Hand-over note, floor robot for a household store brand

The customer sells household goods under its own label and has them made under contract. It wants a robotic floor vacuum cleaner for flats with hard floors and low rugs. Its shops do no repairs, so the owner has to look after the machine at home. We plan 100,000 a year.

**Size and mass**
- Body no more than 350 mm across.
- It must drive under furniture with an 80 mm gap.
- No more than 2.2 kg empty.

**Cleaning**
- Travel speed 0.25 m/s.
- Suction 1,000 Pa with the inlet shut.
- Room for 0.2 litre of dirt, and up to 0.2 kg of it.
- Beside a wall, it must reach dust to within 10 mm of the skirting.
- 0.87 hours (52 minutes) of cleaning on a charge, at a total draw of 25 W.

**Behaviour in the home**
- It must stop at stairs and notice furniture. A push of 3 N at the front must be enough to register.
- Rug fringes will jam a driven wheel. The drive has to withstand 0.3 N m at each wheel.

**What it must work with**
- The customer's mains adapter: 15 V, 0.5 A, 5.5 x 2.1 mm barrel plug, centre positive. A full charge within 10 hours.
- The customer's dock, which touches two plates 22 mm square, 80 mm apart, under the front of the robot.
- The dock's beacon and the remote control, both 38 kHz infrared.

**Care by the owner**
- Emptying, filter change and any worn sweeping parts: no tools.
- Battery change: one ordinary screwdriver.

Choice of processes and suppliers is open.

## Design

Heights are above the floor unless stated.

### What the brief turns into
1. **Weight.** The target mass is 1.86 kg; with 0.2 kg of dirt it weighs 2.06 x 9.81 = 20 N. Empty, I estimate 6.5 N on each driven wheel and 5 N on the caster.
2. **Energy.** 25 W x 0.87 h = 21.8 Wh. Two 2.6 Ah lithium cells in series hold 7.4 x 2.6 = 19.2 Wh and fall short. Three hold 28.9 Wh, so the pack is 11.1 V.

### Fitting a fan under an 80 mm gap
3. **The fan stack sets the height.** From the top down, the bin's roof ends at 7.8 mm, a 5.3 mm air channel follows, then 13.7 mm of fan and housing and a 30.8 mm motor: 57.6 mm. With the bin's floor the body is 62 mm deep. Ground clearance of 10.2 mm makes 72.2 mm.
4. **Impeller of 54 mm.** At 14,000 rpm its tips run at 1,466 rad/s x 0.027 m = 40 m/s, and ½ρu² is 940 Pa. A 40 mm impeller at the same speed would give (40/54)² = 55% of that. That is the speed while cleaning; with the inlet shut the fan must reach 15,200 rpm, for 940 x (15.2/14)² = 1,108 Pa. A motor wound for 19,000 rpm at 12 V would give at most 14,250 rpm at 9 V, when the pack is low, so this one is wound for 24,000. The controller holds it at 8.8 V on average, from a full pack to a low one.
5. **The fan rides in the bin.** A fan in the chassis would need a second sealed opening on the clean side, and every leak there costs suction. The price is two spring contacts, rated 3 A for a running current of 1.5 A, and a bin that can't be rinsed under a tap.

### A bin that comes home without aiming
6. **Tapered bay.** It is 150 mm wide at the front and opens 8° a side, so the bin is free as soon as it moves. Parallel walls would rub over the whole bay. Rails centre the bin to 0.4 mm a side only at the end of its way. A sprung slider with 4 mm travel latches it.
7. **One port, 62 x 12 mm.** At an estimated 5 L/s the air passes it at about 6.8 m/s. A foam gasket seals it, and a film flap keeps dirt in when the bin is carried. The front door swings open 94° for emptying, and the filter comes out through it by a tab.

### Wheels that follow the floor
8. **Two driven wheels on trailing arms, one caster.** Fixed wheels would lose grip when the body rides up on a rug. The arms swing 24° and drop the tyres 21 mm. A spring gives 2.3 to 3 N at the tyre, less than the wheel's load, so on the floor the arm rests on its upper stop and the height stays fixed. A hanging wheel presses a switch.
9. **Gearing 54.4 to 1.** The 60 mm tyre needs 80 rpm for 0.25 m/s, so the motor runs at 4,350 rpm. One wound for 5,200 rpm at 12 V would give at most 3,900 rpm at 9 V, near the end of a charge, or 0.22 m/s. This one is wound for 7,000, and the controller holds its speed by the encoder. Three stages would need wheels of about 45 teeth, 22.7 mm at the pitch line, in an arm 20.2 mm wide inside. Four stages fit in line. The motor sits on the pivot, so its leads hardly move.
10. **Torque.** Pushing the caster's roller, 10 mm in radius, over a 5 mm edge takes 5 N x tan 60° = 8.7 N, or 0.13 N m a wheel. The motor gives 0.0156 N m/A x 0.59 A x 54.4 x 0.66 = 0.33 N m at its current limit.
11. **Teeth.** 0.3 N m at the last gear's 12.5 mm radius is 24 N. On 4.5 mm of face at module 0.5, with a form factor near 0.3, that is 36 MPa; acetal yields near 65 MPa, moist nylon near 45. In the wheel drives acetal and nylon gears alternate, so like never runs on like; in the brush drives the nylon pinion meets a nylon gear, but there it carries only the motor's own torque.

### Reaching the skirting
12. **Two side brushes.** A round body leaves dust along walls. The brushes stand 78 mm off the centre line and sweep about 72 mm, so they reach 150 mm; the body's side is at 153.4 mm. They share pinion and two cluster gears with the wheel drives, at 28.9 to 1. An O-ring holds each brush on a hexagon, so it pulls off by hand.

### Feeling furniture and stairs
13. **A narrow bumper band, not a tall front shell.** A tall shell would have to carry the three infrared windows and their leads on a moving part. The band lies below the windows, covers 200° and moves 3 mm. Flags break two light beams after 1 mm, when the two springs push back with 1.5 N together.
14. **Three downward sensors at the front.** Driving forward, the front one is 48 mm ahead of the caster's roller, or 0.19 s at full speed.

### Power and leads
15. **Charging** runs from barrel socket or dock plates through diodes to a charger chip at 0.36 A. Battery leads are doubled for up to 4 A. Neighbouring plugs differ in size, so one put into the socket next to its own shows at once.

### How the pieces are made
At 100,000 a year, moulds suit nearly every shape.
- **ABS, injection moulded:** chassis, lid, bin, arms, wheels, fan. Walls are 2.4 mm in the shells and 2 mm in the bin, mostly with 0.6 to 1° of draft; side openings face the way their slides draw.
- **Acetal and PA6, moulded:** gears, brush gearboxes, caster.
- **PC, moulded:** sensor windows, which pass infrared, and start button.
- **TPE, moulded:** tyres, scraper, brush arms. **EPDM, pressed:** bumper strip, motor collar.
- **Foam, felt and film:** die cut.
- **Metal:** turned steel axles, headed caster stem and contact studs, stamped brass dock plates, coiled springs.
- **Bought:** motors, pack, switches, light barriers, connectors, bushes, pins, screws, filter paper.

### Order of assembly
1. Build the wheel arms, brush drives, sensors and fan unit on the bench.
2. Into the chassis: dock plates, scraper, duct, downward sensors, spring contacts, charging socket, power switch, caster.
3. Screw in the brush drives. Lay the arms in their saddles, screw on the wheel housings and hook in the springs.
4. Fit light barriers, bumper and main board; plug in the leads.
5. Join the lid with six screws from the underside.
6. Plug in the pack, close its door with two screws, push on the brushes.
7. Close the bin round its fan, add filter and door, slide it in.

### Check against the brief
- **350 mm across:** met; 309 mm from the sprung-out bumper to the latch.
- **80 mm gap:** met; 72.2 mm with the arms on their upper stops.
- **2.2 kg:** not shown yet; 1.86 kg is a target, and the parts' masses have to be added up.
- **0.25 m/s:** to be tested near the end of a charge, when 9 V gives up to 7,000 x 9/12 = 5,250 rpm at the motor. It needs 4,350, so the load may take 900 rpm off it.
- **1,000 Pa:** to be tested. At 8.8 V the fan motor turns at up to 24,000 x 8.8/12 = 17,600 rpm, and 15,200 rpm give 1,108 Pa. With the inlet shut the load may therefore take 2,400 rpm off it, against 3,600 while cleaning; if it takes as much as then, the suction stays at 940 Pa and the motor must be wound faster.
- **0.2 litre, 0.2 kg:** to be tested; I estimate 0.24 litre.
- **10 mm from the skirting:** met with the body touching the wall, at about 3.4 mm; wall following must keep the gap under 6.6 mm, to be tested.
- **0.87 h at 25 W:** met by the pack, 28.9 Wh against 21.8 Wh; the fan motor takes 8.8 V x 1.5 A = 13 W of the 25 W, and the whole draw is to be tested.
- **Stairs:** missed in reverse, to be tested forward. Nothing looks down at the rear, so in reverse only the wheel-drop switches help, and they act once a wheel is already over the edge. A downward sensor must be added behind each driven wheel; its room beside the bin and two more inputs on the main board have to be worked out.
- **3 N push:** met by the springs at 1.5 N; friction to be tested.
- **0.3 N m a wheel:** missed, by my estimate, at the axle gear's press fit: 0.06 mm of interference over 7 mm holds about 0.29 N m in moist nylon (1,000 MPa, friction 0.2), and less after creep. The axle needs flats there too. The last teeth carry a single jam, with 39 MPa at the motor's limit of 0.33 N m; repeated jams are to be tested.
- **Charge in 10 hours:** met by calculation; 2.6 Ah / 0.36 A = 7.2 h, about 8 with the tail.
- **Adapter, dock, remote:** met in sizes, voltage and current, as the charger takes 0.36 A of the 0.5 A; infrared range to be tested. The wiring drawing must still put plus on the socket's centre pin.
- **Owner's care:** met for bin, filter and brushes by hand, battery with one cross-head screwdriver. The scraper stands 2.2 mm off the floor and isn't made to be changed; if rugs wear it out in tests, it must become a pull-out part.

**Limits to put to the customer**
- A square step of 10 mm meets the caster roller at its centre and stops the robot; about 5 mm is the limit. The customer must say how thick the low rugs are; thicker ones need a larger roller.
- An edge more than 39 mm up passes above the bumper band and is left to the infrared sensors, which look out 54 mm up in three directions. Up to 72 mm it can stop the robot unnoticed; this stays open until firmware also takes a lasting rise in wheel current for a hit.
- Above about 0.15 N m a wheel's thrust pushes its arm down off the stop. Firmware therefore ignores the drop switch while that wheel's current is high.
- With suction only and no brush roller, rugs will come out less clean than hard floors.

The model below doesn't have the two downward sensors behind the driven wheels or the flats under the axle gears yet; I won't release it before they are in.

design.py (build123d, millimetres) builds the pieces and their assembly, and ends with product, the parts list, where each made piece names the folder of its shop programs. Its other words: bodies: what moves as one, the first standing still; joins: how the copies of a body hold; joints: a tree, each at 0 in the pose drawn; stops: copies that meet at the end of a range; couples: gears, screws, belts and cables; followers: pushed along until they touch; springs: their two ends; cables: drawn only; order: each copy with the way it comes from, and how far; show: about six seconds of the product at work; bends: pressed aside as the other moves; limbs: a latch, tab or flap that bends as part of its piece; yearly: how many are made in a year; spec: the ratings, loads, sizes and flows of such a product; drives: what moves each axis; tools: tool points with their payload. Part 1 of 4:

FILE: design.py
"""+x is the rear, +y the robot's left."""
import functools
import math

from build123d import *


# Mouldings
WALL, THIN = 2.4, 1.8
DRAFT, FINE = 1, 0.6  # degrees: walls that show; ribs, posts and deep walls
PRESS, TIGHT = 0.03, 0.06  # interference on the diameter of seats that also have a floor or a knurl, and of pinions and barbed pins
SHELL_SCREW, COVER_SCREW, CASE_SCREW, SWITCH_SCREW = (2.9, 9.5), (2.6, 9.5), (2.2, 9.5), (1.7, 10)  # thread-forming: diameter, length
LEAD_IN = 0.3  # chamfer at the mouths of bores
PILOT = {2.9: 2.3, 2.6: 2.05, 2.2: 1.75, 1.7: 1.35}

# Body
BODY_R, LIP_Z, ROOF_Z, EDGE_R, LEAN = 152, 43.5, 5.5, 3, 3
RIM_R, RIM_Z, BEVEL_Z, FLAT_R, UNDER_Z = 149, 41, 49.5, 126, 62
FLOOR_Z = UNDER_Z - WALL
PANEL_R, PANEL_T = 146.2, 2
SHELL_SCREWS = [(-120.5, 53, 6.5), (12.5, 130.5, 6.5), (71, 92, 9.2)]  # x, y and the well's diameter; both sides
POST_Z, POST_D = 44, 6.4
GATE_MARK = (44, 87)
NOTCH_ANGLE, NOTCH_W, NOTCH_Z, JACK_Z = 78, 12, 30, 34.5  # charging socket on the right, power switch on the left
HOLDER_R, HOLDER_Z = 146.3, 28  # face and lower edge of their flanges
SLIT_ANGLE, SLIT_R = 114, 135
COMB, COMB_Z = (52, 94), (10, 20.5)  # forks that keep the leads of socket, switch and fan away from the lid's posts

# Bin bay
BAY_X, BAY_Y, BAY_FLARE, BAY_R = 3.5, 75, 8, 4
EAR_X, EAR_ANGLE, EAR_Z = 75.5, 60, 49
TONGUE_X, TONGUE_R, TONGUE_ANGLE = 116, 9, 45
RAIL_X, RAIL_Z, RAIL_W = (40, 70), (53.4, 56), 3
GUIDE_X, GUIDE_W = (88, 100), 0.85  # pads on the tongues, which leave the bin's rear 0.25 a side
RAIL_LEAD, TONGUE_LEAD, EAR_LEAD = 0.8, (1.2, 2), (2, 1)  # lead-ins that lift a bin which is offered 3 too low: wide, high
PORT_W, PORT_H, PORT_R, PORT_Z, SPOUT_L = 62, 12, 3, 39, 2.8
PORT_FRAME = (94, 16.5, 0.7)  # the shallow panel round the port: wide, high, deep
CONTACT_ALONG, CONTACT_Z, POGO_OUT, POGO_X, STUD_X = 23, (35.5, 42), 5.2, -0.9, 2.2
POGO_L, POGO_STROKE = 8, 3.5  # the pins are pressed 2.8 with the bin on its stops, and 1.8 or more when it has backed and skewed as far as its latch lets it

# Underside
INLET = [(-32, 35, 1), (-22, 32.5, 0), (-9, 25, 12)]  # one side: x, y, corner radius
SKID, SKID_T, SCRAPER_Z = ((-34.5, 38.5), (-21.5, 32.8)), 2.6, 70
SCRAPER_PEGS = [(-6.2, -12), (-6.2, 12)]
DUCT_X, DUCT_Y, DUCT_SLOPE, DUCT_SCREW = -32.5, 35.5, 40, (-17, 41)
RAMP_X, RAMP_T = (-11, 0.85), 2.6  # the scraper runs on as a ramp to the port's lip; the throat is 750 to 900 mm2 all the way
DOOR_X, DOOR_L, DOOR_W, DOOR_R, DOOR_Z, DOOR_SCREW_Y = -60.75, 38.5, 96, 8, 58, 43
CELL_D, PACK_L, BOX_W, BOX_Z = 18.4, 68, 69.2, 23.2  # three 18650 cells
PACK_SOCKET, BATTERY_PAD = (-76.2, 20), (28, 56, 2)
PAD_AT, PAD_W, PAD_R, PAD_T, TAB_W, TAB_L, PAD_RELIEF = (-99, 40), 22, 4, 0.4, 4, 3, (1.4, 0.6)
CLIFF_ANGLES, CLIFF_R, CLIFF_W, CLIFF_Z = (126.5, 180, -126.5), 141.5, 26, 49.8
WINDOW, CLIFF_NOTCH = (7.5, 20, 3.8), (2, 10, 0.6)  # cliff window and the notch beside it: across, along the rim, deep
EYE_ANGLES, EYE_Z, EYE_W, EYE_H, EYE_R = (126, 180, -126), 18, 28, 10, 146.2
SENSOR_Y, SENSOR_W, SENSOR_T, SENSOR_PEG, SENSOR_WIRES = (-16.5, 12.5), 8, 1.2, 10.4, 14.5
CUP, TUNNEL, SEPTUM = (8.5, 24.4, 5.2), (6.1, 8.2), (5, 1.4, 4.4)  # the black holder behind each window, its two tunnels, and the blade between them: across, along, deep
PEG_D, PEG_HEAD = 1.7, (2.9, 0.7)  # heat-staked over the sensor boards

# Caster
CASTER_X, WELL_R, WELL_Z, SOCKET_Z, CASTER_TURN = -103.5, 21, 46, 35, 10
TRAIL, ROLLER_Z, ROLLER_R, ROLLER_W, STEM_D = 10.5, 62.2, 10, 16, 4
CASTER_STEM = (SOCKET_Z - 2.6, WELL_Z + 5, STEM_D, 6.4, 1.2, 0.4)  # tip, neck, shank, head, its height, corners
CLIP_GROOVE = (3.2, SOCKET_Z - 0.85, SOCKET_Z - 0.2)  # for a DIN 6799 3.2 clip

# Gears, all of module 0.5 and 20 degrees
MODULE, SHIFT, BACKLASH = 0.5, 0.3, 0.1
PINION_T, CLUSTERS, OUTPUT_T = 12, [(32, 17), (36, 16), (37, 12)], 50  # teeth; the brushes' drives begin at the second cluster
MESHES = list(zip([PINION_T, *(small for _, small in CLUSTERS)], [*(large for large, _ in CLUSTERS), OUTPUT_T]))
BRUSH_MESHES = [(PINION_T, CLUSTERS[1][0]), *MESHES[2:]]
FIRST, SECOND, THIRD, LAST, BRUSH_FIRST = (MODULE * sum(pair) / 2 for pair in (*MESHES, BRUSH_MESHES[0]))
GEAR_Z, GEAR_L, GEAR_FACE, OUTPUT_FACE, PIN_D = 3.5, 9, 3.8, 4.5, 2
CASE_T, SPLIT_Z, CASE_H = 1.6, 11.5, 15.5
PIN_Z, PIN_L = 0.6, 14  # the gear pins stand between two blind holes
MOTOR_D, MOTOR_L, FLAT_MOTOR_D, FLAT_MOTOR_L, MOTOR_SCREW_R, SHAFT_L = 24.4, 30.8, 32, 19.5, 8.5, 9  # 370 and 500 cans
MOTOR_THREAD, FLAT_MOTOR_THREAD = (3, 0.5), (2, 0.4)  # the 370 can has two M3 holes 17 apart, the 500 can two M2
MOTOR_VENT_D, MOTOR_VENTS = 3.5, [(0, -7.5), (0, 7.5)]  # in the fan motor's face
PINION_Z, PINION_FACE = 3, 5
TAG_X = 8  # the motors' terminals, to each side of the shaft

# Wheel arms: sizes along the axle count outward from the gear case's inner face
PIVOT_X, PIVOT_Z, ARM_Y, ARM_ANGLE, ARM_SWING = -44, 38.5, 108, 28, 24
ARM_GEARS = (FIRST, FIRST + SECOND, FIRST + SECOND + THIRD)
ARM_L = ARM_GEARS[-1] + LAST
ARM_W, PIVOT_R, END_R, DRUM_R, SLEEVE_L, JOURNAL_R = 23.4, 14, 15.5, 21, 22.5, 13.6
ARM_BOSSES = [(ARM_L + 3, 16.4), (30, -13), (-13, -7.5)]
ARM_MOTOR_TURN, LUG_R, LUG_ANGLE, FIN_R = 60, 19, -106, 21.5
ARM_PLAY = 0.6  # end play between the sleeve's shoulder and the wall of its saddle
AXLE_D, AXLE_END_D, AXLE_Z, AXLE_FLAT, FLAT_L = 5, 3, (-13, 8.8, 14.2), 1.75, 6.8  # two flats drive the wheel
WEB_Z = AXLE_Z[1] + 1  # face of the axle gear, whose lip stops on the axle's step
AXLE_PLAY, AXLE_TAP = 0.02, (6.5, 8)  # under the nominal size; depths of the M2 thread and of its hole
TYRE_R, TREAD_R, WHEEL_R, TYRE_W, TYRE_Z, LUGS, LUG_W, TREAD_BAND = 30, 27, 24, 16.5, -17.5, 24, 4, 1.8
HOUSING_X, HOUSING_Y, HOUSING_Z = (-62, 28, 42.5), (86.7, 111, 126.2), (8.7, 19)
HOUSING_SCREWS = [(-18, 82.2), (47, 101), (-22, 130.7)]
OPENING_X, OPENING_Y = (-32, 24.5, 37.5), (89, 109.2, 124.3)
RIM_KEYS, RIM_FLANGE = 6, (0.9, 1)  # keep the tyre from turning and from walking off
SPRING_Y, ANCHOR_X, DROP_SWITCH = 120.7, 22.5, (-35.6, 98, 16)

# Side brushes
BRUSH_AT, DISH_R, DISH_Z, DISH_HOLE_R = (-81.5, 78), 25, 54.5, 14
BRUSH_TURN = {1: 2, -1: 53}
HUB_R, HUB_Z, FINGER_R, FINGER_ANGLE, TUFT_D, TUFT_L, TUFT_CURL, HEX = 11, (54, 61), (9, 13), 34, 3.2, 56, 24, 5
GEARBOX_Z, GEARBOX_TURN, KNEE_ANGLE, MOTOR_ANGLE = 35, {1: 180, -1: 90}, 69, 151
HEX_L, TIP, RING_GROOVE, RING_SEAT = 2.6, (3.8, 5.3), (2.04, 2.8, 4.7), 4.4  # a 2 x 1.5 O-ring on the shaft's tip, squeezed 21%, holds the brush
GEARBOX_EARS, FELT = [(-13, 14), (4, -18.7), (27.5, 26)], (7.8, 16, 3)

# Bumper
BUMPER_Z, BUMPER_END, BUMPER_TRAVEL, STRIP_Z, STRIP_T = 33.4, 80, 3, (34, 41.5), 1.4
TONGUE_Y, TONGUE_END, SLEEVE_X, FINGER_Y, BUMPER_SPRING_X, PLATE_T = 35, -107, -115, 22, (-145, -131), 2
SLEEVE_D, SLOT_W, HORN_ANGLE, SHELF_ANGLE, SHELF_W = 5.8, 6.6, 88, 84, 7.5
FORK_T, FORK_LEAD = 3, (2.2, 4)  # the ramps that press the springs in as the bumper is laid in
SEAT_T = {1: THIN, -1: 1.2}  # the two halves of a spring's seat; the thinner one reaches into the top shell's rim

# Slotted light barriers of TCST2103 size: a flag on each tongue breaks the beam after 1 of the bumper's 3 mm, and runs on freely
BARRIER_AT, BARRIER_Z, BARRIER_PITCH, BARRIER_EAR, BUMP_TRIP, FLAG = (-100.5, 34), 43.3, 19, 3.1, 1, (1.4, 4.5)

# 13 x 6 detector switch: its lever's tip stands 10 above the mounting holes, trips at 8.9 +-0.4 and bottoms at 5.8; the hanging wheel presses it to 7.4
SWITCH_PITCH, SWITCH_T, LEVER_HINGE, LEVER_L, LEVER_LIFT, LEVER_RANGE = 6.5, 5.8, (-5.4, 5.3), 10.8, 25, 23
DROP_PUSH = 14.5  # degrees of the lever with the wheel hanging

# Main board
BOARD_X, BOARD_L, BOARD_W, BOARD_Z, BOARD_T = -38, 70, 132, 18, 1.6
BOARD_HOLES = [(x, y) for x in (-62, -9) for y in (-57, 57)]
BUTTON_X, BUTTON_D, BUTTON_PLAY, KEY_TRAVEL = -45, 16, 0.4, 0.25
FRONT_EDGE, SIDE_EDGE = BOARD_X - BOARD_L / 2 + 6.25, BOARD_W / 2 - 6.25
SOCKETS = {  # pins, x, y of the middle of the pin row, and the way the mouth faces
    "battery": (4, FRONT_EDGE, 32, 180), "cliff": (8, FRONT_EDGE, 12, 180), "wall": (6, FRONT_EDGE, -12, 180), "bumper": (5, FRONT_EDGE, -32, 180),
    "left brush": (2, -54, SIDE_EDGE, 90), "left wheel": (8, -40, SIDE_EDGE, 90), "power": (4, -22, SIDE_EDGE, 90),
    "right brush": (2, -54, -SIDE_EDGE, -90), "right wheel": (8, -40, -SIDE_EDGE, -90), "fan": (2, -26, -SIDE_EDGE, -90), "jack": (3, -17.5, -SIDE_EDGE, -90),
    "dock": (3, FRONT_EDGE, -43.5, 180)}
WAYS = sorted({pins for pins, *_ in SOCKETS.values()})

# Bin, in the place it has when pushed home
BIN_OUT, BIN_ASKEW, BIN_PIVOT_X = 57, 7, 80
BIN_WALL, BIN_PLAY, BIN_X, BIN_Z, SEAM_Z, LEDGE_Z, GROOVE_Z = 2, 0.8, 4.5, 5.8, 26.5, 32, (53, 59.6)
GROOVE_D = RAIL_W + 0.4 - BIN_PLAY  # the bay's rails centre the bin as it goes home
BIN_R, BIN_FLOOR, BIN_CEILING = 151.6, BIN_Z + BIN_WALL, UNDER_Z - BIN_WALL
BIN_SCREWS = [(12, -66.5), (12, 66.5), (97.5, -104.5), (97.5, 104.5), (141, 20)]
TIE_SCREWS, TIE_Z = [(73, -60), (73, 60)], 48  # two more, from the lid's side, draw the seam shut at the filter's wall and the bulkhead
LAP_T, LAP_H, LAP_PLAY = 0.95, 2, 0.05  # tongue and rebate in the seam round the dirt and the suction
VENT_Z, VENT_H, VENT_ANGLES, VENT_BARS = (19.5, 23.3, 29.7, 33.5, 37.3), 2, (18.5, 47.5), (25.7, 33.3, 40.7)
GRIP_R, GRIP_W, GRIP_Z, BIN_MARK_X = 134, 54, 49.8, 77
SPRUE_D, SPRUE_Z = 5, BIN_Z + 0.5  # the pocket that keeps the stub of the top's sprue off the top shell
HINGE, HATCH_W, HATCH_OPEN = (17, 58), 120, 94
KNUCKLE_R, HINGE_PIN_Y, HINGE_PIN_L = 2.3, 73.2, 16
CATCH_X, CATCH_W, CATCH_T, CATCH_LIFT, CATCH_KEY, TOOTH_L, PULL_Y = 20, 24, 1.1, 5, (9, 15), 2.5, 20
TOOTH_RAMP = (0.8, 30)  # lifts the catch's nose over the teeth as the door shuts: high, degrees
JAMB_X, TRAY, TRAY_X, DOOR_GASKET = 27.5, (112.4, 40, 4, 32.8), 25.6, (-2.2, 2.3, 3)  # the door's rim squeezes its foam by 27 to 37%
PORT_GASKET, PORT_SEAT_X = (2.5, 6, 4), BIN_X + 1.3  # squeezed by 28% with the bin on its latch, which takes 3 N
PORT_MOUTH, PORT_LEAD_IN = 1.9, 0.6  # the door's port is this much larger than the chassis's; its chamfer takes in the spout of a bin that comes home askew
LATCH_X, LATCH_W, LATCH_Z, LATCH_TRAVEL = (137, 152.7), 26, (8, 28), 4
HOOK_X, HOOK_W, HOOK_Z, HOOK_RAMP, KEEPER_PLAY = (135.8, 142.8), 12, 3.3, 30, (0.4, 0.7)  # the ramp begins inside the bin's wall
LATCH_SPRING_X, LATCH_SEAT_Z = 142, 41.5
FILTER_X, FILTER_W, FILTER_H, FILTER_R, FILTER_Z, FILTER_FLANGE, FILTER_WALL_X, BULKHEAD_X = 40, 96, 28, 2, 32.8, 3, 52, 62  # the flange passes the jamb with 0.8 to spare
FLANGE_X, FILTER_LUG, FILTER_FOAM = (48.6, 50.2), (1.5, 8), 2.5  # the foam is squeezed by 28 to 36%
FILTER_TAB, FILTER_BARB, BARB_RAMPS = (13, 18), 0.8, (30, 40)  # the filter snaps in, and comes out by its tab with 10 to 20 N
FAN_X, FAN_Z, IMPELLER_R, EYE_D, BLADES, PLENUM_W, PLENUM_R = 98, (13.1, 14.6, 25.2, 26.8), 27, 23, 7, 76, 16
IMPELLER_Z, FAN_PLATE_Y, FAN_SOCKET = (16.6, 22.8), 48, (-19, -39)  # the blades' edges and the back
FAN_GASKET, FAN_GASKET_X = (-1, 3.2), BULKHEAD_X + 2.3
FLAP, FLAP_T, FLAP_ROOT = (PORT_W + 9, PORT_H + 13, 2, (0, PORT_Z - 2)), 0.1, PORT_Z - PORT_H / 2 - 4  # hangs from the lid's side; 170 Pa open it fully
CONTACT_STUD = (-3.2, 0, 2 + PRESS, 4, 0.7, 0.2)  # tip, neck, shank, head, its height, corners
FAN_PEGS, FOAM_ANGLE, FOAM_R, FOAM = [(-29, -44.5), (-29, 44.5)], 30, 140.5, (5, 62, 32)

SIDES = (1, -1)
LOW = (Align.CENTER, Align.CENTER, Align.MIN)
CUT, KEEP = Mode.SUBTRACT, Mode.INTERSECT


def tan(degrees):
    return math.tan(math.radians(degrees))


def polar(r, degrees, centre=(0, 0)):
    return centre[0] + r * math.cos(math.radians(degrees)), centre[1] + r * math.sin(math.radians(degrees))


def both(points):
    """Each point and its mirror image on the right."""
    return [(p[0], side * p[1], *p[2:]) for side in SIDES for p in points]


def outline(points, plane=Plane.XY):
    """A closed sketch through the corners (x, y) or (x, y, radius)."""
    with BuildSketch() as sketch:
        with BuildLine():
            Polyline(*[p[:2] for p in points], close=True)
        make_face()
        for x, y, radius in (p for p in points if len(p) > 2 and p[2]):
            fillet(sketch.vertices().sort_by_distance((x, y, 0))[0], radius)
    return plane * sketch.sketch


def symmetric(points):
    """The outline of which the points are the left half."""
    return outline(points + [(p[0], -p[1], *p[2:]) for p in reversed(points)])


def rounded(length, width, radius=0, at=(0, 0)):
    with BuildSketch() as sketch:
        with Locations(at):
            RectangleRounded(length, width, radius) if radius else Rectangle(length, width)
    return sketch.sketch


def between(x0, x1, y0, y1, radius=0):
    return rounded(abs(x1 - x0), abs(y1 - y0), radius, ((x0 + x1) / 2, (y0 + y1) / 2))


def slot(a, b, width):
    with BuildSketch() as sketch:
        SlotCenterPoint(((a[0] + b[0]) / 2, (a[1] + b[1]) / 2), b, width)
    return sketch.sketch


def grown(sketch, by):
    if not by:
        return sketch
    with BuildSketch() as result:
        add(sketch)
        offset(amount=by, kind=Kind.INTERSECTION)
    return result.sketch


def prism(sketch, z0, z1, angle=FINE):
    """The sketch, true to size at z0, extruded to z1; it narrows on the way by the draft angle, or widens if that is negative."""
    way = Vector(0, 0, 1 if z1 > z0 else -1)
    solid = Solid.extrude(Pos(0, 0, z0) * sketch.face(), way * abs(z1 - z0))
    walls = [f for f in solid.faces() if f.bounding_box().size.Z > abs(z1 - z0) / 2]
    return solid.draft(walls, Plane((0, 0, z0), z_dir=way), angle) if angle else solid


def block(x0, x1, y0, y1, z0, z1, angle=0):
    return prism(between(x0, x1, y0, y1), z0, z1, angle)


def post(d, z0, z1, at=(0, 0), angle=FINE):
    """A round post or hole of diameter d at z0 that widens toward z1 by the draft angle."""
    plane, height = Plane((*at[:2], z0), x_dir=(1, 0, 0), z_dir=(0, 0, z1 - z0)), abs(z1 - z0)
    return Solid.make_cone(d / 2, d / 2 + height * tan(angle), height, plane) if angle else Solid.make_cylinder(d / 2, height, plane)


def bore(d, z0, z1, at=(0, 0)):
    return post(d, z0, z1, at, 0)


def lead_in(d, mouth, inward, at=(0, 0), size=LEAD_IN):
    """The chamfer at the mouth of a bore that runs up (1) or down (-1) from there."""
    return post(d, mouth + inward * size, mouth, at, 45)


def pilot(screw, mouth, bottom, at):
    """The cored hole for a thread-forming screw."""
    return post(PILOT[screw[0]], mouth, bottom, at, -FINE)


def bush_seat(d, mouth, bottom, at):
    """A press seat with a long lead-in."""
    grip = bottom + math.copysign(2.8, mouth - bottom)
    return bore(d - PRESS, bottom, grip, at) + post(d - PRESS, grip, mouth, at, 2)


def turned(profile, start=0, sweep=360):
    """The profile (r, z) revolved about z."""
    return Rot(0, 0, start) * Solid.revolve(outline(profile, Plane.XZ).face(), sweep, Axis.Z)


def across(profile, y0, y1):
    """The profile (x, z) extruded from y0 to y1."""
    return Solid.extrude(Pos(0, y0, 0) * outline(profile, Plane.XZ).face(), (0, y1 - y0, 0))


def along_x(solid):
    """Lays what was built along z along x: its x becomes y, its y becomes z."""
    return Plane.YZ * solid


def along_y(d, y0, y1, x, z):
    return Solid.make_cylinder(d / 2, abs(y1 - y0), Plane((x, min(y0, y1), z), z_dir=(0, 1, 0)))


def handed(*solids):
    """The solids on the left and their mirror images on the right."""
    return [*solids, *(s.mirror(Plane.XZ) for s in solids)]


def united(solids):
    return solids[0].fuse(*solids[1:])


def bay_side(x):
    return BAY_Y + (x - BAY_X) * tan(BAY_FLARE)


EAR = (EAR_X, bay_side(EAR_X))
KNEE = polar(THIRD, KNEE_ANGLE, (LAST, 0))
BRUSH_GEARS, BRUSH_MOTOR = [KNEE, (LAST, 0)], polar(BRUSH_FIRST, MOTOR_ANGLE, KNEE)
BARRIER_SCREWS = [(BARRIER_AT[0], BARRIER_AT[1] + side * BARRIER_PITCH / 2) for side in SIDES]
CONTACT_FRAME = Pos(*polar(CONTACT_ALONG, -EAR_ANGLE, (EAR[0], -EAR[1])))  # on the bay's right-hand slanted wall


def gearbox_place(side):
    return Location((BRUSH_AT[0], side * BRUSH_AT[1], GEARBOX_Z), (0, 0, GEARBOX_TURN[side]))


# ---------------------------------------------------------------- chassis

def chassis_skin(inset=0, low=RIM_Z):
    """The underside's dish: flat, bevel and rim."""
    rim = RIM_R - inset + (BEVEL_Z - RIM_Z) * tan(DRAFT)
    foot = [(0, low), (rim - (RIM_Z - low) * tan(LEAN), low)] if low < RIM_Z else [(0, RIM_Z)]
    return turned([*foot, (rim, RIM_Z), (RIM_R - inset, BEVEL_Z - inset / 2), (FLAT_R - inset / 3, UNDER_Z - inset), (0, UNDER_Z - inset)])


def bay_plan(tongues, grow=0):
    """The bin bay at the height of its walls, or at that of the two tongues that overlap the bin's ears."""
    far = polar(70, EAR_ANGLE, EAR)
    tip = (TONGUE_X, bay_side(TONGUE_X))
    reach = (tip[1] - EAR[1] + (tip[0] - EAR[0]) * tan(TONGUE_ANGLE)) / (tan(EAR_ANGLE) + tan(TONGUE_ANGLE))
    corner = [(*tip, TONGUE_R), (EAR[0] + reach, EAR[1] + reach * tan(EAR_ANGLE))] if tongues else [EAR]
    return grown(symmetric([(BAY_X, BAY_Y, BAY_R), *corner, far, (BODY_R + 30, far[1])]), grow)


def bay_room(tongues, top):
    """The bay below the rails, which widens toward the lid."""
    plan = bay_plan(tongues, (RAIL_Z[1] - top) * tan(FINE))
    return prism(plan, top, EAR_Z + 0.5 if tongues else -1, -FINE)


def brush_dish(grow=0):
    r, z = DISH_R + grow, UNDER_Z
    return turned([(0, DISH_Z - grow), (r - 6.5, DISH_Z - grow, 4 + grow), (r - 3.2 - grow / 4, z - 2.5 - grow), (r - 1.4 - grow / 4, z - 2.5 - grow), (r, z), (r, z + 1), (0, z + 1)])


def recesses(grow=0):
    """What is sunk into the underside: brush dishes, caster well, battery box, cliff pockets and screw wells."""
    top = UNDER_Z + 1
    sunk = [Pos(x, y) * brush_dish(grow) for x, y in both([BRUSH_AT])]
    sunk += [post(2 * (WELL_R + grow), WELL_Z - grow, top, (CASTER_X, 0))]
    sunk += [prism(rounded(DOOR_L + 2 * grow, DOOR_W + 2 * grow, DOOR_R + grow, (DOOR_X, 0)), top, DOOR_Z - grow)]
    sunk += [prism(rounded(DOOR_L + 2 * grow, BOX_W + 2 * grow, 1 + grow, (DOOR_X, 0)), top, BOX_Z - grow)]
    pocket = between(CLIFF_R - 5 - grow, BODY_R + 9, -CLIFF_W / 2 - grow, CLIFF_W / 2 + grow, 3 + grow)
    sunk += [Rot(0, 0, a) * prism(pocket, CLIFF_Z - grow, top, -3) for a in CLIFF_ANGLES]
    return sunk + [post(d + 1.5 * grow, POST_Z + 2 - grow, top, (x, y)) for x, y, d in both(SHELL_SCREWS)]


def housing_plan(grow=0):
    (front, step, rear), (inner, middle, outer) = HOUSING_X, HOUSING_Y
    return grown(outline([(front, inner, 3), (rear, inner, 3), (rear, middle, 3), (step, middle), (step, outer, 3), (front, outer, 3)]), grow)


def saddles():
    """The seats of a wheel arm's sleeve and pin."""
    return [along_y(2 * JOURNAL_R + 0.3, 80, HOUSING_Y[0] + 4, PIVOT_X, PIVOT_Z), along_y(4.2, HOUSING_Y[2] - 4, HOUSING_Y[2] + 3.6, PIVOT_X, PIVOT_Z)]


def wheel_well():
    """The wall round the left wheel, with saddles, screw bosses and the arm's stop."""
    edge = PIVOT_Z + ARM_W / 2 / math.cos(math.radians(ARM_ANGLE))
    with BuildPart() as well:
        add(prism(housing_plan(), PIVOT_Z, UNDER_Z, -FINE))
        add([post(5.8, PIVOT_Z, UNDER_Z, p) for p in HOUSING_SCREWS])
        add([block(x - 0.8, x + 0.8, y - 4.5, y + 4.5, PIVOT_Z, UNDER_Z, -FINE) for x, y in HOUSING_SCREWS[::2]])
        add(block(HOUSING_X[2] - 1, HOUSING_SCREWS[1][0], HOUSING_SCREWS[1][1] - 0.8, HOUSING_SCREWS[1][1] + 0.8, PIVOT_Z, UNDER_Z, -FINE))
        add(block(PIVOT_X - 4, PIVOT_X + 4, HOUSING_Y[2] - 1, HOUSING_Y[2] + 1.6, PIVOT_Z, UNDER_Z, -FINE))
        add(prism(housing_plan(-THIN), PIVOT_Z, UNDER_Z), mode=CUT)
        add(saddles(), mode=CUT)
        stop = [(x, edge + (x - PIVOT_X) * tan(ARM_ANGLE)) for x in (OPENING_X[0] - 2, OPENING_X[0])]
        add(across([*stop, (OPENING_X[0], UNDER_Z), (OPENING_X[0] - 2.2, UNDER_Z)], ARM_Y + 3, HOUSING_Y[2] - 1))
    return well.part


def flange_holder():
    """A tab of the rim with a groove behind it, for the flange of the charging socket or the power switch."""
    top = 2 * JACK_Z - HOLDER_Z
    with BuildPart() as holder:
        add(block(HOLDER_R - 4, BODY_R, -7.9, 7.9, HOLDER_Z, UNDER_Z - 10, -FINE))
        add(chassis_skin(0, HOLDER_Z), mode=KEEP)
        add(block(HOLDER_R - 2.1, HOLDER_R, -6.1, 6.1, top, HOLDER_Z - 1, -FINE), mode=CUT)
        add(block(HOLDER_R - 6, HOLDER_R - 1, -4.7, 4.7, top, HOLDER_Z - 1, -FINE), mode=CUT)
        add(handed(block(HOLDER_R - 6, HOLDER_R, 0.8, 4.7, UNDER_Z, top - 1, -FINE)), mode=CUT)
        add([bore(0.8, top, top - 3, p) for p in both([(HOLDER_R - 2.4 + PRESS, 5.5)])])  # crush ribs, so that the chassis can be turned over onto the lid
    return holder.part & chassis_skin(0, HOLDER_Z)


def switch_stand(x, y, seat, root):
    """A web with a peg and a screw's hole for a microswitch."""
    peg, screw, up = (x, y - SWITCH_PITCH / 2), (x, y + SWITCH_PITCH / 2), math.copysign(1, seat - root)
    return prism(slot(peg, screw, 3.6), seat, root, -FINE) + bore(1.9, seat, seat + 4 * up, peg) - pilot(SWITCH_SCREW, seat, seat - 5 * up, screw)


def bumper_mounts():
    """On the left: the sleeve for the bumper's tongue, the fork for its spring and the posts of its light barrier."""
    seat, rear, (back, high) = BUMPER_Z + PLATE_T + 0.2, BUMPER_SPRING_X[1], FORK_LEAD
    tip = BUMPER_Z - 1.5 - high
    fork = block(rear, rear + FORK_T, FINGER_Y - 4, FINGER_Y + 4, tip + high, UNDER_Z, -FINE) + across([(rear, tip + high), (rear + back, tip), (rear + FORK_T - 0.05, tip), (rear + FORK_T, tip + high)], FINGER_Y - 4, FINGER_Y + 4)
    fork &= block(rear - 2, rear + 5, FINGER_Y - 3.9, FINGER_Y + 3.9, tip, UNDER_Z, -FINE)
    fork -= block(rear - 1, rear + 4, FINGER_Y - 1.7, FINGER_Y + 1.7, seat, tip - 1, -FINE)
    return [post(SLEEVE_D, BUMPER_Z - 0.2, UNDER_Z, (SLEEVE_X, TONGUE_Y)), block(SLEEVE_X - 0.7, SLEEVE_X + 0.7, TONGUE_Y - 5.5, TONGUE_Y + 5.5, seat, UNDER_Z, -FINE),
            block(SLEEVE_X - 8, TONGUE_END - 0.5, TONGUE_Y - 0.7, TONGUE_Y + 0.7, seat, UNDER_Z, -FINE),  # takes the knock at the end of the travel
            fork, block(rear + 1, rear + 7, FINGER_Y - 0.7, FINGER_Y + 0.7, seat + 4, UNDER_Z, -FINE), *(post(5.2, BARRIER_Z, UNDER_Z, p) for p in BARRIER_SCREWS)]


def wire_comb():
    (x, y), (tip, root) = COMB, COMB_Z
    return block(x - 3, x + 3, y - 0.6, y + 0.6, tip, UNDER_Z, -FINE) - block(x - 0.7, x + 0.7, y - 2, y + 2, root, tip - 1, -FINE)


def rail_plan(x0, x1, width):
    """A ledge on the bay's left side with ramps at its ends."""
    return outline([(x0, bay_side(x0) + 1), (x0 + 4, bay_side(x0 + 4) - width), (x1 - 4, bay_side(x1 - 4) - width), (x1, bay_side(x1) + 1)])


def gearbox_posts():
    return [tuple((gearbox_place(side) * Pos(x, y)).position)[:2] for side in SIDES for x, y in GEARBOX_EARS]


def port_outline(grow=0):
    return rounded(PORT_W + 2 * grow, PORT_H + 2 * grow, PORT_R + grow, (0, PORT_Z))


def skid():
    """The rigid horn at the scraper's left end."""
    (x0, y0), (x1, y1) = SKID
    length, height = math.hypot(x1 - x0, y1 - y0), SCRAPER_Z - UNDER_Z
    horn = across([(0, UNDER_Z - 1), (length + 1, UNDER_Z - 1), (length + 1, SCRAPER_Z), (0.2, SCRAPER_Z, height - 0.5)], -3, 3) & block(-1, length, -SKID_T / 2, SKID_T / 2, UNDER_Z - 1, SCRAPER_Z + 1, 2)
    return Location((x0, y0, 0), (0, 0, math.degrees(math.atan2(y1 - y0, x1 - x0)))) * horn


def pad_slots():
    return [block(x + s * (PAD_W / 2 - 0.2) - 0.6, x + s * (PAD_W / 2 - 0.2) + 0.6, y - TAB_W / 2 - 0.1, y + TAB_W / 2 + 0.1, FLOOR_Z - 1, UNDER_Z + 1) for x, y in both([PAD_AT]) for s in SIDES]


def socket_mouth():
    """Along y, the way of its slide."""
    x, y = polar(HOLDER_R + 1.2, -NOTCH_ANGLE)
    return along_y(6.6, y + 2.4, -BODY_R - 40, x, JACK_Z)


def contact_holes(d, x0, x1):
    return [CONTACT_FRAME * along_x(bore(d, x0, x1, (0, z))) for z in CONTACT_Z]


def spring_pin_holes():
    """Stepped, so that each barrel stands on a shoulder."""
    return contact_holes(3, POGO_X - POGO_L, 2) + contact_holes(1.4, POGO_X - POGO_L - 2, POGO_X - POGO_L)


@functools.cache
def make_chassis():
    inside, ear_z = chassis_skin(WALL / 2, ROOF_Z), EAR_Z + 0.5
    (front, step, rear), (inner, middle, outer) = OPENING_X, OPENING_Y
    with BuildPart() as walls:  # the bay's walls, and the skirts of its tongues
        add(prism(bay_plan(False, WALL + 0.3), UNDER_Z, ROOF_Z))
        add(bay_room(False, UNDER_Z), mode=CUT)
        add(prism(bay_plan(False, 1), UNDER_Z, RAIL_Z[1], 0) & block(-50, EAR_X - 1, -BODY_R, BODY_R, 0, 70))
        add(prism(bay_plan(True, 2), UNDER_Z, ear_z))
    with BuildPart() as chassis:
        add(chassis_skin())
        add(chassis_skin(WALL), mode=CUT)
        hanging = [*recesses(WALL), walls.part, *handed(wheel_well(), wire_comb(), *bumper_mounts())]
        hanging += [post(8, SOCKET_Z, WELL_Z, (CASTER_X, 0))]  # caster socket
        hanging += [post(5.4, GEARBOX_Z + THIN, UNDER_Z, p) for p in gearbox_posts()]
        hanging += [post(4.6, BOARD_Z, UNDER_Z, p) for p in BOARD_HOLES] + [post(3, BOARD_Z, BOX_Z - 1, (BUTTON_X, 0))]
        hanging += [post(5.6, FLOOR_Z - 9, UNDER_Z, p) for p in both([DUCT_SCREW])]
        hanging += [post(5.6, DOOR_Z - 9.5, DOOR_Z, p) for p in both([(DOOR_X, DOOR_SCREW_Y)])]
        hanging += [post(d + 3.4, POST_Z - 1.5, POST_Z + 1, (x, y)) for x, y, d in both(SHELL_SCREWS)]
        hanging += [CONTACT_FRAME * block(POGO_X - POGO_L - 1.2, POGO_X - POGO_L + 1.2, -3.5, 3.5, CONTACT_Z[0] - 3.5, UNDER_Z, -FINE)]  # second seat of the spring pins
        hanging += [bore(2.4, FLOOR_Z - 8, UNDER_Z, p) for p in SCRAPER_PEGS]
        add([feature & inside for feature in hanging])
        add([Rot(0, 0, side * NOTCH_ANGLE) * flange_holder() for side in SIDES])
        add(recesses(), mode=CUT)
        add(post(2 * WELL_R, UNDER_Z - 1.5, UNDER_Z + 1, (CASTER_X, 0), 42), mode=CUT)
        add([lead_in(d, UNDER_Z, -1, (x, y), 0.7) for x, y, d in both(SHELL_SCREWS[2:])], mode=CUT)
        add([bay_room(False, ear_z), bay_room(True, RAIL_Z[1]), prism(bay_plan(True), RAIL_Z[1], UNDER_Z + 1, -DRAFT)], mode=CUT)
        wide, high = TONGUE_LEAD
        add(prism(bay_plan(True, wide), ear_z, ear_z + high, math.degrees(math.atan2(wide, high))) & block(GUIDE_X[1], BODY_R, -BODY_R, BODY_R, 0, UNDER_Z), mode=CUT)
        # openings: wheels, brushes, inlet, cliff windows, the slits beside them, pad tabs
        wheel = outline([(front, inner, 1), (rear, inner, 2), (rear, middle, 2), (step, middle), (step, outer, 1), (front, outer, 1)])
        add(handed(prism(wheel, FLOOR_Z - 3, UNDER_Z + 1, 0)), mode=CUT)
        add([bore(2 * DISH_HOLE_R, DISH_Z - WALL - 1, UNDER_Z, p) for p in both([BRUSH_AT])], mode=CUT)
        add(prism(symmetric(INLET), FLOOR_Z - 0.1, UNDER_Z + 1, 0), mode=CUT)
        add([Rot(0, 0, a) * prism(rounded(*WINDOW[:2], 2, (CLIFF_R, 0)), CLIFF_Z - WALL - 0.1, CLIFF_Z + 1, 0) for a in CLIFF_ANGLES], mode=CUT)
        wide, long, deep = CLIFF_NOTCH
        add([Rot(0, 0, a) * block(CLIFF_R, CLIFF_R + WINDOW[0] / 2 + wide, -long / 2, long / 2, CLIFF_Z - deep, CLIFF_Z + 1) for a in CLIFF_ANGLES], mode=CUT)
        slit = prism(slot((SLIT_R, 0), (RIM_R - 5, 0), 4.4), BEVEL_Z - 2, UNDER_Z, 0) - chassis_skin(WALL + 0.3)
        rim = prism(slot((SLIT_R, 0), (BODY_R, 0), 7), BEVEL_Z - 2, UNDER_Z, 0) - chassis_skin(0.8)
        add([Rot(0, 0, side * SLIT_ANGLE) * s for side in SIDES for s in (slit, rim)], mode=CUT)
        add(pad_slots() + [bore(5, UNDER_Z - 0.4, UNDER_Z + 1, p) for p in both([GATE_MARK])], mode=CUT)
        add(prism(rounded(5, 10.1, 0, PACK_SOCKET), BOX_Z - WALL - 1, BOX_Z + 1, 0), mode=CUT)  # cut-out of the battery's socket
        # rails, stop ribs, spout and skids
        rail, waist = rail_plan(*RAIL_X, RAIL_W), RAIL_Z[0] + RAIL_LEAD
        add(handed(prism(rail, waist, RAIL_Z[1], 0), prism(rail, waist, RAIL_Z[0], 45), prism(rail_plan(*GUIDE_X, GUIDE_W), *RAIL_Z, 0)))
        wide, high, deep = PORT_FRAME
        add(along_x(prism(rounded(wide, high, 2, (0, PORT_Z)), BAY_X - deep, BAY_X + 1, 0) - prism(port_outline(PORT_GASKET[1] + 0.5), 0, BAY_X + 1, 0)), mode=CUT)  # a land stays in the panel for the bin's gasket
        add(handed(block(BAY_X - 1, BIN_X + 0.28, 66, 68, RAIL_Z[1], SEAM_Z, FINE)))
        add(along_x(prism(port_outline(1.4), BAY_X - 1, BAY_X + SPOUT_L, DRAFT)))
        add(along_x(prism(port_outline(), 0, BAY_X + SPOUT_L + 1, -DRAFT)), mode=CUT)
        add(handed(skid()))
        # holes
        add([socket_mouth(), *spring_pin_holes()], mode=CUT)
        add(Rot(0, 0, NOTCH_ANGLE) * block(HOLDER_R - 0.5, BODY_R, -3.3, 3.3, JACK_Z + 1.8, HOLDER_Z - 1, -FINE), mode=CUT)  # way of the power switch's knob
        add([bore(3.2, POST_Z - 2, POST_Z + 3, p) for p in both(SHELL_SCREWS)] + [bore(POST_D + 0.4, POST_Z - 2, POST_Z, p) for p in both(SHELL_SCREWS)], mode=CUT)
        add([lead_in(POST_D + 0.4, POST_Z - 1.5, 1, p, 0.6) for p in both(SHELL_SCREWS)], mode=CUT)
        add([pilot(COVER_SCREW, BARRIER_Z, BARRIER_Z + 14, p) for p in both(BARRIER_SCREWS)], mode=CUT)
        add([bore(STEM_D + 0.1, SOCKET_Z - 1, WELL_Z + 1, (CASTER_X, 0))], mode=CUT)
        add([pilot(COVER_SCREW, GEARBOX_Z + THIN, GEARBOX_Z + 12, p) for p in gearbox_posts()], mode=CUT)
        add([pilot(CASE_SCREW, BOARD_Z, BOARD_Z + 10, p) for p in BOARD_HOLES], mode=CUT)
        add([pilot(COVER_SCREW, FLOOR_Z - 9, FLOOR_Z, p) for p in both([DUCT_SCREW])], mode=CUT)
        add([pilot(COVER_SCREW, DOOR_Z, DOOR_Z - 9.5, p) for p in both([(DOOR_X, DOOR_SCREW_Y)])], mode=CUT)
        add([pilot(SHELL_SCREW, PIVOT_Z, PIVOT_Z + 14, p) for p in both(HOUSING_SCREWS)], mode=CUT)
        add([pilot(SHELL_SCREW, BUMPER_Z - 0.2, BUMPER_Z + 14, p) for p in both([(SLEEVE_X, TONGUE_Y)])], mode=CUT)
    return chassis.part


def make_battery_door():
    with BuildPart() as door:
        add(prism(rounded(DOOR_L - 0.7, DOOR_W - 0.7, DOOR_R - 0.3), 0, UNDER_Z - DOOR_Z, DRAFT))
        add(prism(rounded(DOOR_L - 3.7, DOOR_W - 3.7, DOOR_R - 1.8), 0, 2, DRAFT), mode=CUT)
        add([bore(8, 0, 3, p) for p in both([(0, DOOR_SCREW_Y)])])
        with Locations(*both([(0, DOOR_SCREW_Y, UNDER_Z - DOOR_Z)])):
            CounterBoreHole(1.45, 2.7, 2.5)
    return door.part


def make_battery_pad():
    with BuildPart() as pad:
        add(prism(rounded(*BATTERY_PAD), 0, 3, 0))
    return pad.part


def duct_body(inset=0):
    """The scoop from the inlet to the bay's port: its roof runs beside the scraper's ramp, so that the air keeps its speed."""
    out, lip, low = THIN - inset, FLOOR_Z - 1, PORT_Z - PORT_H / 2
    front, knee = DUCT_X - out, DUCT_X + (lip - low) / tan(DUCT_SLOPE) - out * tan(DUCT_SLOPE / 2)
    scoop = across([(front, FLOOR_Z + 1), (front, lip - out * tan(45 - DUCT_SLOPE / 2)), (knee, low - out, 5 + out), (BAY_X + 9, low - out), (BAY_X + 9, FLOOR_Z + 1)], -60, 60)
    return scoop & block(-60, 60, -DUCT_Y - THIN + inset, DUCT_Y + THIN - inset, FLOOR_Z + (1 if inset else 0), 20, DRAFT)


def make_duct():
    x, y = DUCT_SCREW
    with BuildPart() as duct:
        add(duct_body())
        add(handed(prism(slot((x, DUCT_Y - 2), (x, y), 9.2), FLOOR_Z, FLOOR_Z - 9 - THIN)))  # cups over the chassis's posts
        add([duct_body(THIN), *(post(5.9, FLOOR_Z - 9, FLOOR_Z, p) for p in both([DUCT_SCREW]))], mode=CUT)
        add(handed(block(x - 2.7, x - 1.3, DUCT_Y - 4.5, DUCT_Y + 1, FLOOR_Z - THIN + 0.2, 30, -FINE) & duct_body(THIN / 2)))  # ribs that clamp the scraper's flange
        add(prism(bay_plan(False, WALL + 0.32), UNDER_Z, ROOF_Z), mode=CUT)
        add([bore(2.9, 40, FLOOR_Z, p) for p in both([DUCT_SCREW])], mode=CUT)
    return duct.part


def ramp_section():
    """From the scraper's flange to the lip of the port."""
    (foot, end), flange, lip = RAMP_X, FLOOR_Z - THIN, PORT_Z + PORT_H / 2
    return [(foot, flange), (end, lip), (end, lip + RAMP_T), (foot + RAMP_T, flange)]


def make_scraper():
    mouth, behind, half = symmetric([(-40, 36.9), *INLET[1:]]), block(SKID[1][0] + 0.6, 10, -50, 50, 30, 80), DUCT_Y - 0.4
    with BuildPart() as scraper:
        add(prism(grown(mouth, -0.05), FLOOR_Z, SCRAPER_Z, 1.5))
        add(block(-30, RAMP_X[0] + RAMP_T, -half, half, FLOOR_Z - THIN, FLOOR_Z))  # flange under the floor
        add(prism(grown(mouth, -2), FLOOR_Z - THIN, SCRAPER_Z, -1), mode=CUT)
        add(across(ramp_section(), -half, half))
        add(behind, mode=KEEP)
        add([bore(2.3, 45, FLOOR_Z, p) for p in SCRAPER_PEGS], mode=CUT)
    return scraper.part


def make_port_gasket():
    with BuildPart() as gasket:
        add(prism(port_outline(PORT_GASKET[1]), 0, PORT_GASKET[2], 0))
        add(prism(port_outline(PORT_GASKET[0]), 0, PORT_GASKET[2], 0), mode=CUT)
    return gasket.part


def pad_section(folded):
    """Half the pad along its tabs, which go through the floor and are folded under it."""
    x, r, t = PAD_W / 2, PAD_T, PAD_T
    if folded:
        return [(x - 3, t), (x, t, r + t), (x, -WALL - t, r + t), (x - TAB_L, -WALL - t), (x - TAB_L, -WALL), (x - t, -WALL, r), (x - t, 0, r), (x - 3, 0)]
    end = -WALL - TAB_L + 0.27
    return [(x - 3, t), (x, t, r + t), (x, end), (x - t, end), (x - t, 0, r), (x - 3, 0)]


def make_charging_pad(folded=True):
    with BuildPart() as pad:
        with BuildSketch():
            RectangleRounded(PAD_W, PAD_W, PAD_R)
            with GridLocations(PAD_W, 0, 2, 1):
                Rectangle(2 * PAD_RELIEF[0], TAB_W + 2 * PAD_RELIEF[1], mode=CUT)  # reliefs beside the tabs
        extrude(amount=PAD_T)
        with PolarLocations(0, 2):
            add(across(pad_section(folded), -TAB_W / 2, TAB_W / 2))
    return pad.part


def make_sensor_holder(staked=True):
    """Black: diode and receiver each have a tunnel, and the blade between them reaches through the window to its face. Two pegs are staked over the board."""
    (wide, long, deep), (blade_w, blade_t, blade_l), (head, high) = CUP, SEPTUM, PEG_HEAD
    back = -deep - SENSOR_T
    with BuildPart() as holder:
        add(prism(rounded(wide, long, 2), 0, -deep))
        add([prism(rounded(*TUNNEL, 0.5, p), 0, -deep) for p in both([(0, (blade_t + TUNNEL[1]) / 2)])], mode=CUT)
        add(prism(rounded(blade_w, blade_t), 0, blade_l))
        with Locations(*both([(0, SENSOR_PEG)])):
            add([bore(PEG_D, back, -deep), bore(head, back - high, back) if staked else bore(PEG_D, back - high * (head / PEG_D) ** 2, back)])
    return holder.part


def window_pocket(back, face):
    """What both kinds of window have for the holder: a pocket that leaves a thin pane, and a slot through it for the blade."""
    wide, thick = SEPTUM[0] + 0.1, SEPTUM[1] + 0.1
    return [prism(rounded(wide, 2 * TUNNEL[1] + thick, 1), back, face - 1.4, 0), prism(rounded(wide, thick), back, face + 1, 0)]


def make_cliff_window():
    across_rim, along_rim, deep = WINDOW
    with BuildPart() as window:
        add(prism(rounded(across_rim - 0.2, along_rim - 0.2, 1.9), -WALL, 0))
        add(prism(rounded(*CUP[:2], 2), -deep, -WALL))
        add([prism(rounded(5.5, 6.8, 1.5, p), 0, 0.6, 30) for p in both([(0, 4.3)])])  # lenses
        add(window_pocket(-deep, 0), mode=CUT)
    return window.part


def shell_wall(inset=0):
    return post(2 * (BODY_R - inset - LIP_Z * tan(LEAN)), 0, LIP_Z, angle=LEAN)


def eye_outline(grow=0):
    reach = (EYE_W - EYE_H) / 2
    return slot((-reach, EYE_Z), (reach, EYE_Z), EYE_H + 2 * grow)


def make_wall_window():
    """Built along x, where it stands in the wall."""
    lay = Plane((0, 0, EYE_Z), x_dir=(0, 0, -1), z_dir=(1, 0, 0))
    with BuildPart() as window:
        add(along_x(prism(eye_outline(-0.1), EYE_R, BODY_R, 0)) & shell_wall())
        add(along_x(prism(eye_outline(1.2), EYE_R, BODY_R, 2)) & shell_wall(WALL))  # flange behind the wall
        add([lay * room for room in window_pocket(EYE_R, EYE_R + SEPTUM[2] - 0.2)], mode=CUT)
    return window.part


def make_sensor_board():
    with BuildPart() as board:
        with BuildSketch():
            add(between(-SENSOR_W / 2, SENSOR_W / 2, *SENSOR_Y, 1))
            with GridLocations(0, 2 * SENSOR_PEG, 1, 2):
                Circle(0.9, mode=CUT)
        extrude(amount=SENSOR_T)
    return board.part


def make_wall_board():
    """The outline of the cliff sensors' board, with a 38 kHz receiver that also sees the dock and the remote."""
    with BuildPart() as board:
        add(make_sensor_board())
    return board.part


def make_main_board():
    with BuildPart() as board:
        with BuildSketch():
            RectangleRounded(BOARD_L, BOARD_W, 3)
            with Locations(*[(x - BOARD_X, y) for x, y in BOARD_HOLES]):
                Circle(1.35, mode=CUT)
        extrude(amount=BOARD_T)
    return board.part


# ---------------------------------------------------------------- top shell and bumper

def eye_holes():
    """The side windows' rear ends are bevelled for slides that draw along y."""
    holes = []
    for a in EYE_ANGLES:
        mouth = (Rot(0, 0, a) * (Plane.YZ.offset(EYE_R + 1) * eye_outline())).face()
        hole = Solid.extrude(mouth, Vector(*polar(6, a)))
        holes.append(hole if a == 180 else hole + Solid.extrude(mouth, Vector(0, math.copysign(7, a))))
    return holes

def make_top_shell():
    foot, plate = BODY_R - LIP_Z * tan(LEAN), ROOF_Z - WALL
    with BuildPart() as shell:
        add(turned([(0, plate), (PANEL_R + 0.2, plate), (PANEL_R + 0.25, 0), (foot, 0, EDGE_R), (BODY_R, LIP_Z, 1.5), (BODY_R - WALL, LIP_Z), (foot - WALL + ROOF_Z * tan(LEAN), ROOF_Z), (0, ROOF_Z)]))
        add(prism(bay_plan(False, 0.5), ROOF_Z, LIP_Z + 1, -FINE), mode=CUT)
        add(turned([(RIM_R - 3, BUMPER_Z - 0.4), (BODY_R + 1, BUMPER_Z - 0.4), (BODY_R + 1, LIP_Z + 1), (RIM_R - 3, LIP_Z + 1)], NOTCH_ANGLE, 360 - 2 * NOTCH_ANGLE), mode=CUT)
        add([Rot(0, 0, side * NOTCH_ANGLE) * block(RIM_R - 3, BODY_R + 1, -NOTCH_W / 2, NOTCH_W / 2, NOTCH_Z, LIP_Z + 1, -DRAFT) for side in SIDES], mode=CUT)
        # inside: a grid of ribs, posts, and the blades that keep socket and switch in
        with BuildSketch(Plane.XY.offset(ROOF_Z)):
            with GridLocations(28, 0, 11, 1):
                Rectangle(1.3, 2 * BODY_R)
            with GridLocations(0, 28, 1, 10):
                Rectangle(2 * BODY_R, 1.3)
            Circle(foot - 1, mode=KEEP)
            add(bay_plan(False, WALL + 0.5), mode=CUT)
            with Locations((BUTTON_X, 0)):
                Circle(BUTTON_D / 2 + 4, mode=CUT)
        extrude(amount=1.8)
        add([post(POST_D, POST_Z - 0.6, ROOF_Z - 1, p) + lead_in(POST_D - 1.2, POST_Z - 0.6, 1, p, 0.6) for p in both(SHELL_SCREWS)])
        add([Rot(0, 0, side * NOTCH_ANGLE) * block(HOLDER_R - 3, RIM_R, -0.6, 0.6, HOLDER_Z, ROOF_Z, -FINE) for side in SIDES])
        # outside: rings on which the panel is stuck
        add([bore(2 * r + 3, PANEL_T + 0.1, plate) - bore(2 * r - 3, 0, ROOF_Z) for r in (20, 70, 100, 138)])
        add([post(3.2, POST_Z - 13, 1, p) for p in both(SHELL_SCREWS)] + [pilot(SHELL_SCREW, POST_Z, POST_Z - 11, p) for p in both(SHELL_SCREWS)], mode=CUT)
        add(block(HOOK_X[0], HOOK_X[1] + KEEPER_PLAY[0], -HOOK_W / 2 - KEEPER_PLAY[1], HOOK_W / 2 + KEEPER_PLAY[1], 1, ROOF_Z + 1), mode=CUT)  # keeper of the bin's latch
        add(bore(BUTTON_D + 0.4, 0, ROOF_Z + 1, (BUTTON_X, 0)), mode=CUT)
        add(eye_holes(), mode=CUT)
    return shell.part


def make_top_panel():
    with BuildPart() as panel:
        with BuildSketch():
            Circle(PANEL_R)
            with Locations((BUTTON_X, 0)):
                Circle(BUTTON_D / 2 + 0.2, mode=CUT)
        extrude(amount=PANEL_T)
        chamfer(panel.edges().group_by(Axis.Z)[0], 0.4)
    return panel.part


def make_start_button():
    r, switch = BUTTON_D / 2, BOARD_Z - BOARD_T - 5 - BUTTON_PLAY
    with BuildPart() as button:
        add(turned([(0, 0.2), (r - 0.1, 0.2, 0.6), (r, ROOF_Z), (r + 1.5, ROOF_Z), (r + 1.5, ROOF_Z + 1.2), (r - 1.4, ROOF_Z + 1.2), (r - 1.5, 2), (1.5, 2), (1.35, switch), (0, switch)]))
    return button.part


def bumper_arc(profile, end=BUMPER_END):
    return turned(profile, end, 360 - 2 * end)


def make_bumper():
    """Built round the body's axis, as it lies when pressed in."""
    top, (seat, fork) = BUMPER_Z + PLATE_T, (x + BUMPER_TRAVEL for x in BUMPER_SPRING_X)
    middle = BUMPER_Z + PLATE_T / 2
    with BuildPart() as bumper:
        add(bumper_arc([(BODY_R - THIN, BUMPER_Z), (BODY_R, BUMPER_Z), (BODY_R - 0.1, LIP_Z, 1.2), (BODY_R - THIN + 0.1, LIP_Z)], BUMPER_END - 1))
        add(block(-2 * BODY_R, polar(BODY_R, BUMPER_END)[0], -2 * BODY_R, 2 * BODY_R, BUMPER_Z, LIP_Z + 1, DRAFT), mode=KEEP)
        # the shelf that stiffens the whole bow, slotted tongues with their flags, spring fingers and their seats
        add(bumper_arc([(BODY_R - SHELF_W, BUMPER_Z), (BODY_R - 1, BUMPER_Z), (BODY_R - 1, top), (BODY_R - SHELF_W, top)], SHELF_ANGLE))
        add(handed(prism(between(seat - 3, TONGUE_END + BUMPER_TRAVEL, TONGUE_Y - 6, TONGUE_Y + 6, 1), BUMPER_Z, top, 0)))
        (beam, y), (thick, high) = BARRIER_AT, FLAG
        add(handed(block(TONGUE_END + BUMPER_TRAVEL - 0.2, beam + BUMPER_TRAVEL - BUMP_TRIP, y - thick / 2, y + thick / 2, BUMPER_Z, BUMPER_Z + high, FINE)))
        add(handed(prism(between(seat - 3, fork + 4, FINGER_Y - 1.2, FINGER_Y + 1.2, 0.8), BUMPER_Z, top, 0)))
        add(handed(*(block(seat - SEAT_T[side], seat, FINGER_Y - 3, FINGER_Y + 3, BUMPER_Z, middle + side * 2.8, FINE) for side in SIDES)))
        add(handed(Rot(0, 0, HORN_ANGLE) * block(RIM_R - 2.5, BODY_R - 1, -0.8, 0.8, BUMPER_Z, RIM_Z - 0.4, FINE)))  # carry the ends on the chassis's rim
        add(handed(prism(rounded(SLEEVE_D + BUMPER_TRAVEL + 0.1, SLOT_W, SLEEVE_D / 2, (SLEEVE_X + BUMPER_TRAVEL / 2, TONGUE_Y)), BUMPER_Z, top, 0)), mode=CUT)
    return bumper.part


def make_bumper_strip():
    low, high = STRIP_Z
    with BuildPart() as strip:
        add(bumper_arc([(BODY_R, low), (BODY_R + STRIP_T, low, 0.5), (BODY_R + STRIP_T, high, 0.5), (BODY_R - 0.07, high)], BUMPER_END + 0.5))
    return strip.part


# ---------------------------------------------------------------- caster

def cheek(inset, top):
    """The left cheek of the fork: half a leaning cone."""
    rings = []
    for z in (WELL_Z + 1, top):
        share = (z - WELL_Z - 1) / (ROLLER_Z + 3.3 - WELL_Z - 1)
        x, y, r = -5.5 - (TRAIL - 5.5) * share, ROLLER_W / 2 + 0.2 + 0.25 * share, 10.4 - 5.6 * share
        half = math.sqrt((r - inset) ** 2 - inset ** 2)
        ends = (x - half, y + inset, z), (x + half, y + inset, z)
        rings.append(Wire([Edge.make_three_point_arc(ends[0], (x, y + r - inset, z), ends[1]), Edge.make_line(ends[1], ends[0])]))
    return Solid.make_loft(rings, ruled=True)


def make_caster_fork():
    low, disc = WELL_Z + 1, WELL_Z + 3
    with BuildPart() as fork:
        add([bore(2 * WELL_R - 2, low, disc), bore(8, WELL_Z, disc + 2)])
        add(handed(cheek(0, ROLLER_Z + 3.3)))
        add(handed(cheek(1.6, ROLLER_Z - 3.5)), mode=CUT)
        with BuildSketch(Plane.XZ) as web:
            with BuildLine():
                ThreePointArc((-0.6, ROLLER_Z), (10, ROLLER_Z - 4.5), (18.5, disc))
                Polyline((18.5, disc), (-0.9, disc), (-0.6, ROLLER_Z))
            make_face()
        rib = extrude(amount=10, both=True, mode=Mode.PRIVATE) & block(-5, 25, 3.9, 5.5, disc, ROLLER_Z + 1, FINE)
        add(handed(rib))
        add([along_y(PIN_D - PRESS, -20, 20, -TRAIL, ROLLER_Z), bore(STEM_D - PRESS, WELL_Z - 1, disc + 3)], mode=CUT)
    return fork.part


def make_caster_roller():
    half, end = ROLLER_W / 2, 6.6
    with BuildPart() as roller:
        with BuildSketch(Plane.XZ):
            with BuildLine():
                ThreePointArc((end, -half), (ROLLER_R, 0), (end, half))
                Polyline((end, half), (PIN_D / 2 + 0.05, half), (PIN_D / 2 + 0.05, -half), (end, -half))
            make_face()
        revolve(axis=Axis.Z)
        add([turned([(2.9, side * 0.9), (5.5, side * 0.9), (5.7, side * half), (2.7, side * half)]) for side in SIDES], mode=CUT)
    return roller.part


def headed(tip, neck, shank, head, height, edge):
    return turned([(0, tip), (shank / 2, tip, edge), (shank / 2, neck), (head / 2, neck), (head / 2, neck + height, edge), (0, neck + height)])


def make_caster_stem():
    with BuildPart() as stem:
        add(headed(*CASTER_STEM))
        add(bore(2 * STEM_D, *CLIP_GROOVE[1:]) - bore(*CLIP_GROOVE), mode=CUT)
    return stem.part


# ---------------------------------------------------------------- gears

@functools.cache
def teeth(count, shift):
    """An involute wheel with a tooth on +x."""
    pitch, alpha = MODULE * count / 2, math.radians(20)
    base, tip, root = pitch * math.cos(alpha), pitch + MODULE * (1 + shift), pitch - MODULE * (1.25 - shift)

    def half(r):
        roll = math.acos(min(base / r, 1))
        thick = MODULE * (math.pi / 2 + 2 * shift * math.tan(alpha)) - BACKLASH / 2
        return math.degrees(thick / 2 / pitch + math.tan(alpha) - alpha - math.tan(roll) + roll)

    start, step, edges = max(base, root), 360 / count, []
    flank = (start, (start + tip) / 2, tip)
    for k in range(count):
        rise, fall = ([polar(r, k * step + way * half(r)) for r in flank] for way in (-1, 1))
        edges += [Edge.make_three_point_arc(*rise), Edge.make_line(rise[2], fall[2]), Edge.make_three_point_arc(*fall[::-1])]
        gap = [fall[0], polar(start, (k + 1) * step - half(start))]
        if base > root:
            gap[1:1] = [polar(root, k * step + half(start)), polar(root, (k + 1) * step - half(start))]
        edges += [Edge.make_line(a, b) for a, b in zip(gap, gap[1:])]
    return Face(Wire(edges))


def make_pinion():
    """Pressed on until the shaft meets the end of its bore."""
    deep = SHAFT_L - PINION_Z
    with BuildPart() as pinion:
        add([prism(teeth(PINION_T, SHIFT), 0, PINION_FACE, 0), bore(4.4, PINION_FACE, deep + 1)])
        add([bore(PIN_D - TIGHT, 0, deep), lead_in(PIN_D - TIGHT, 0, 1)], mode=CUT)
    return pinion.part
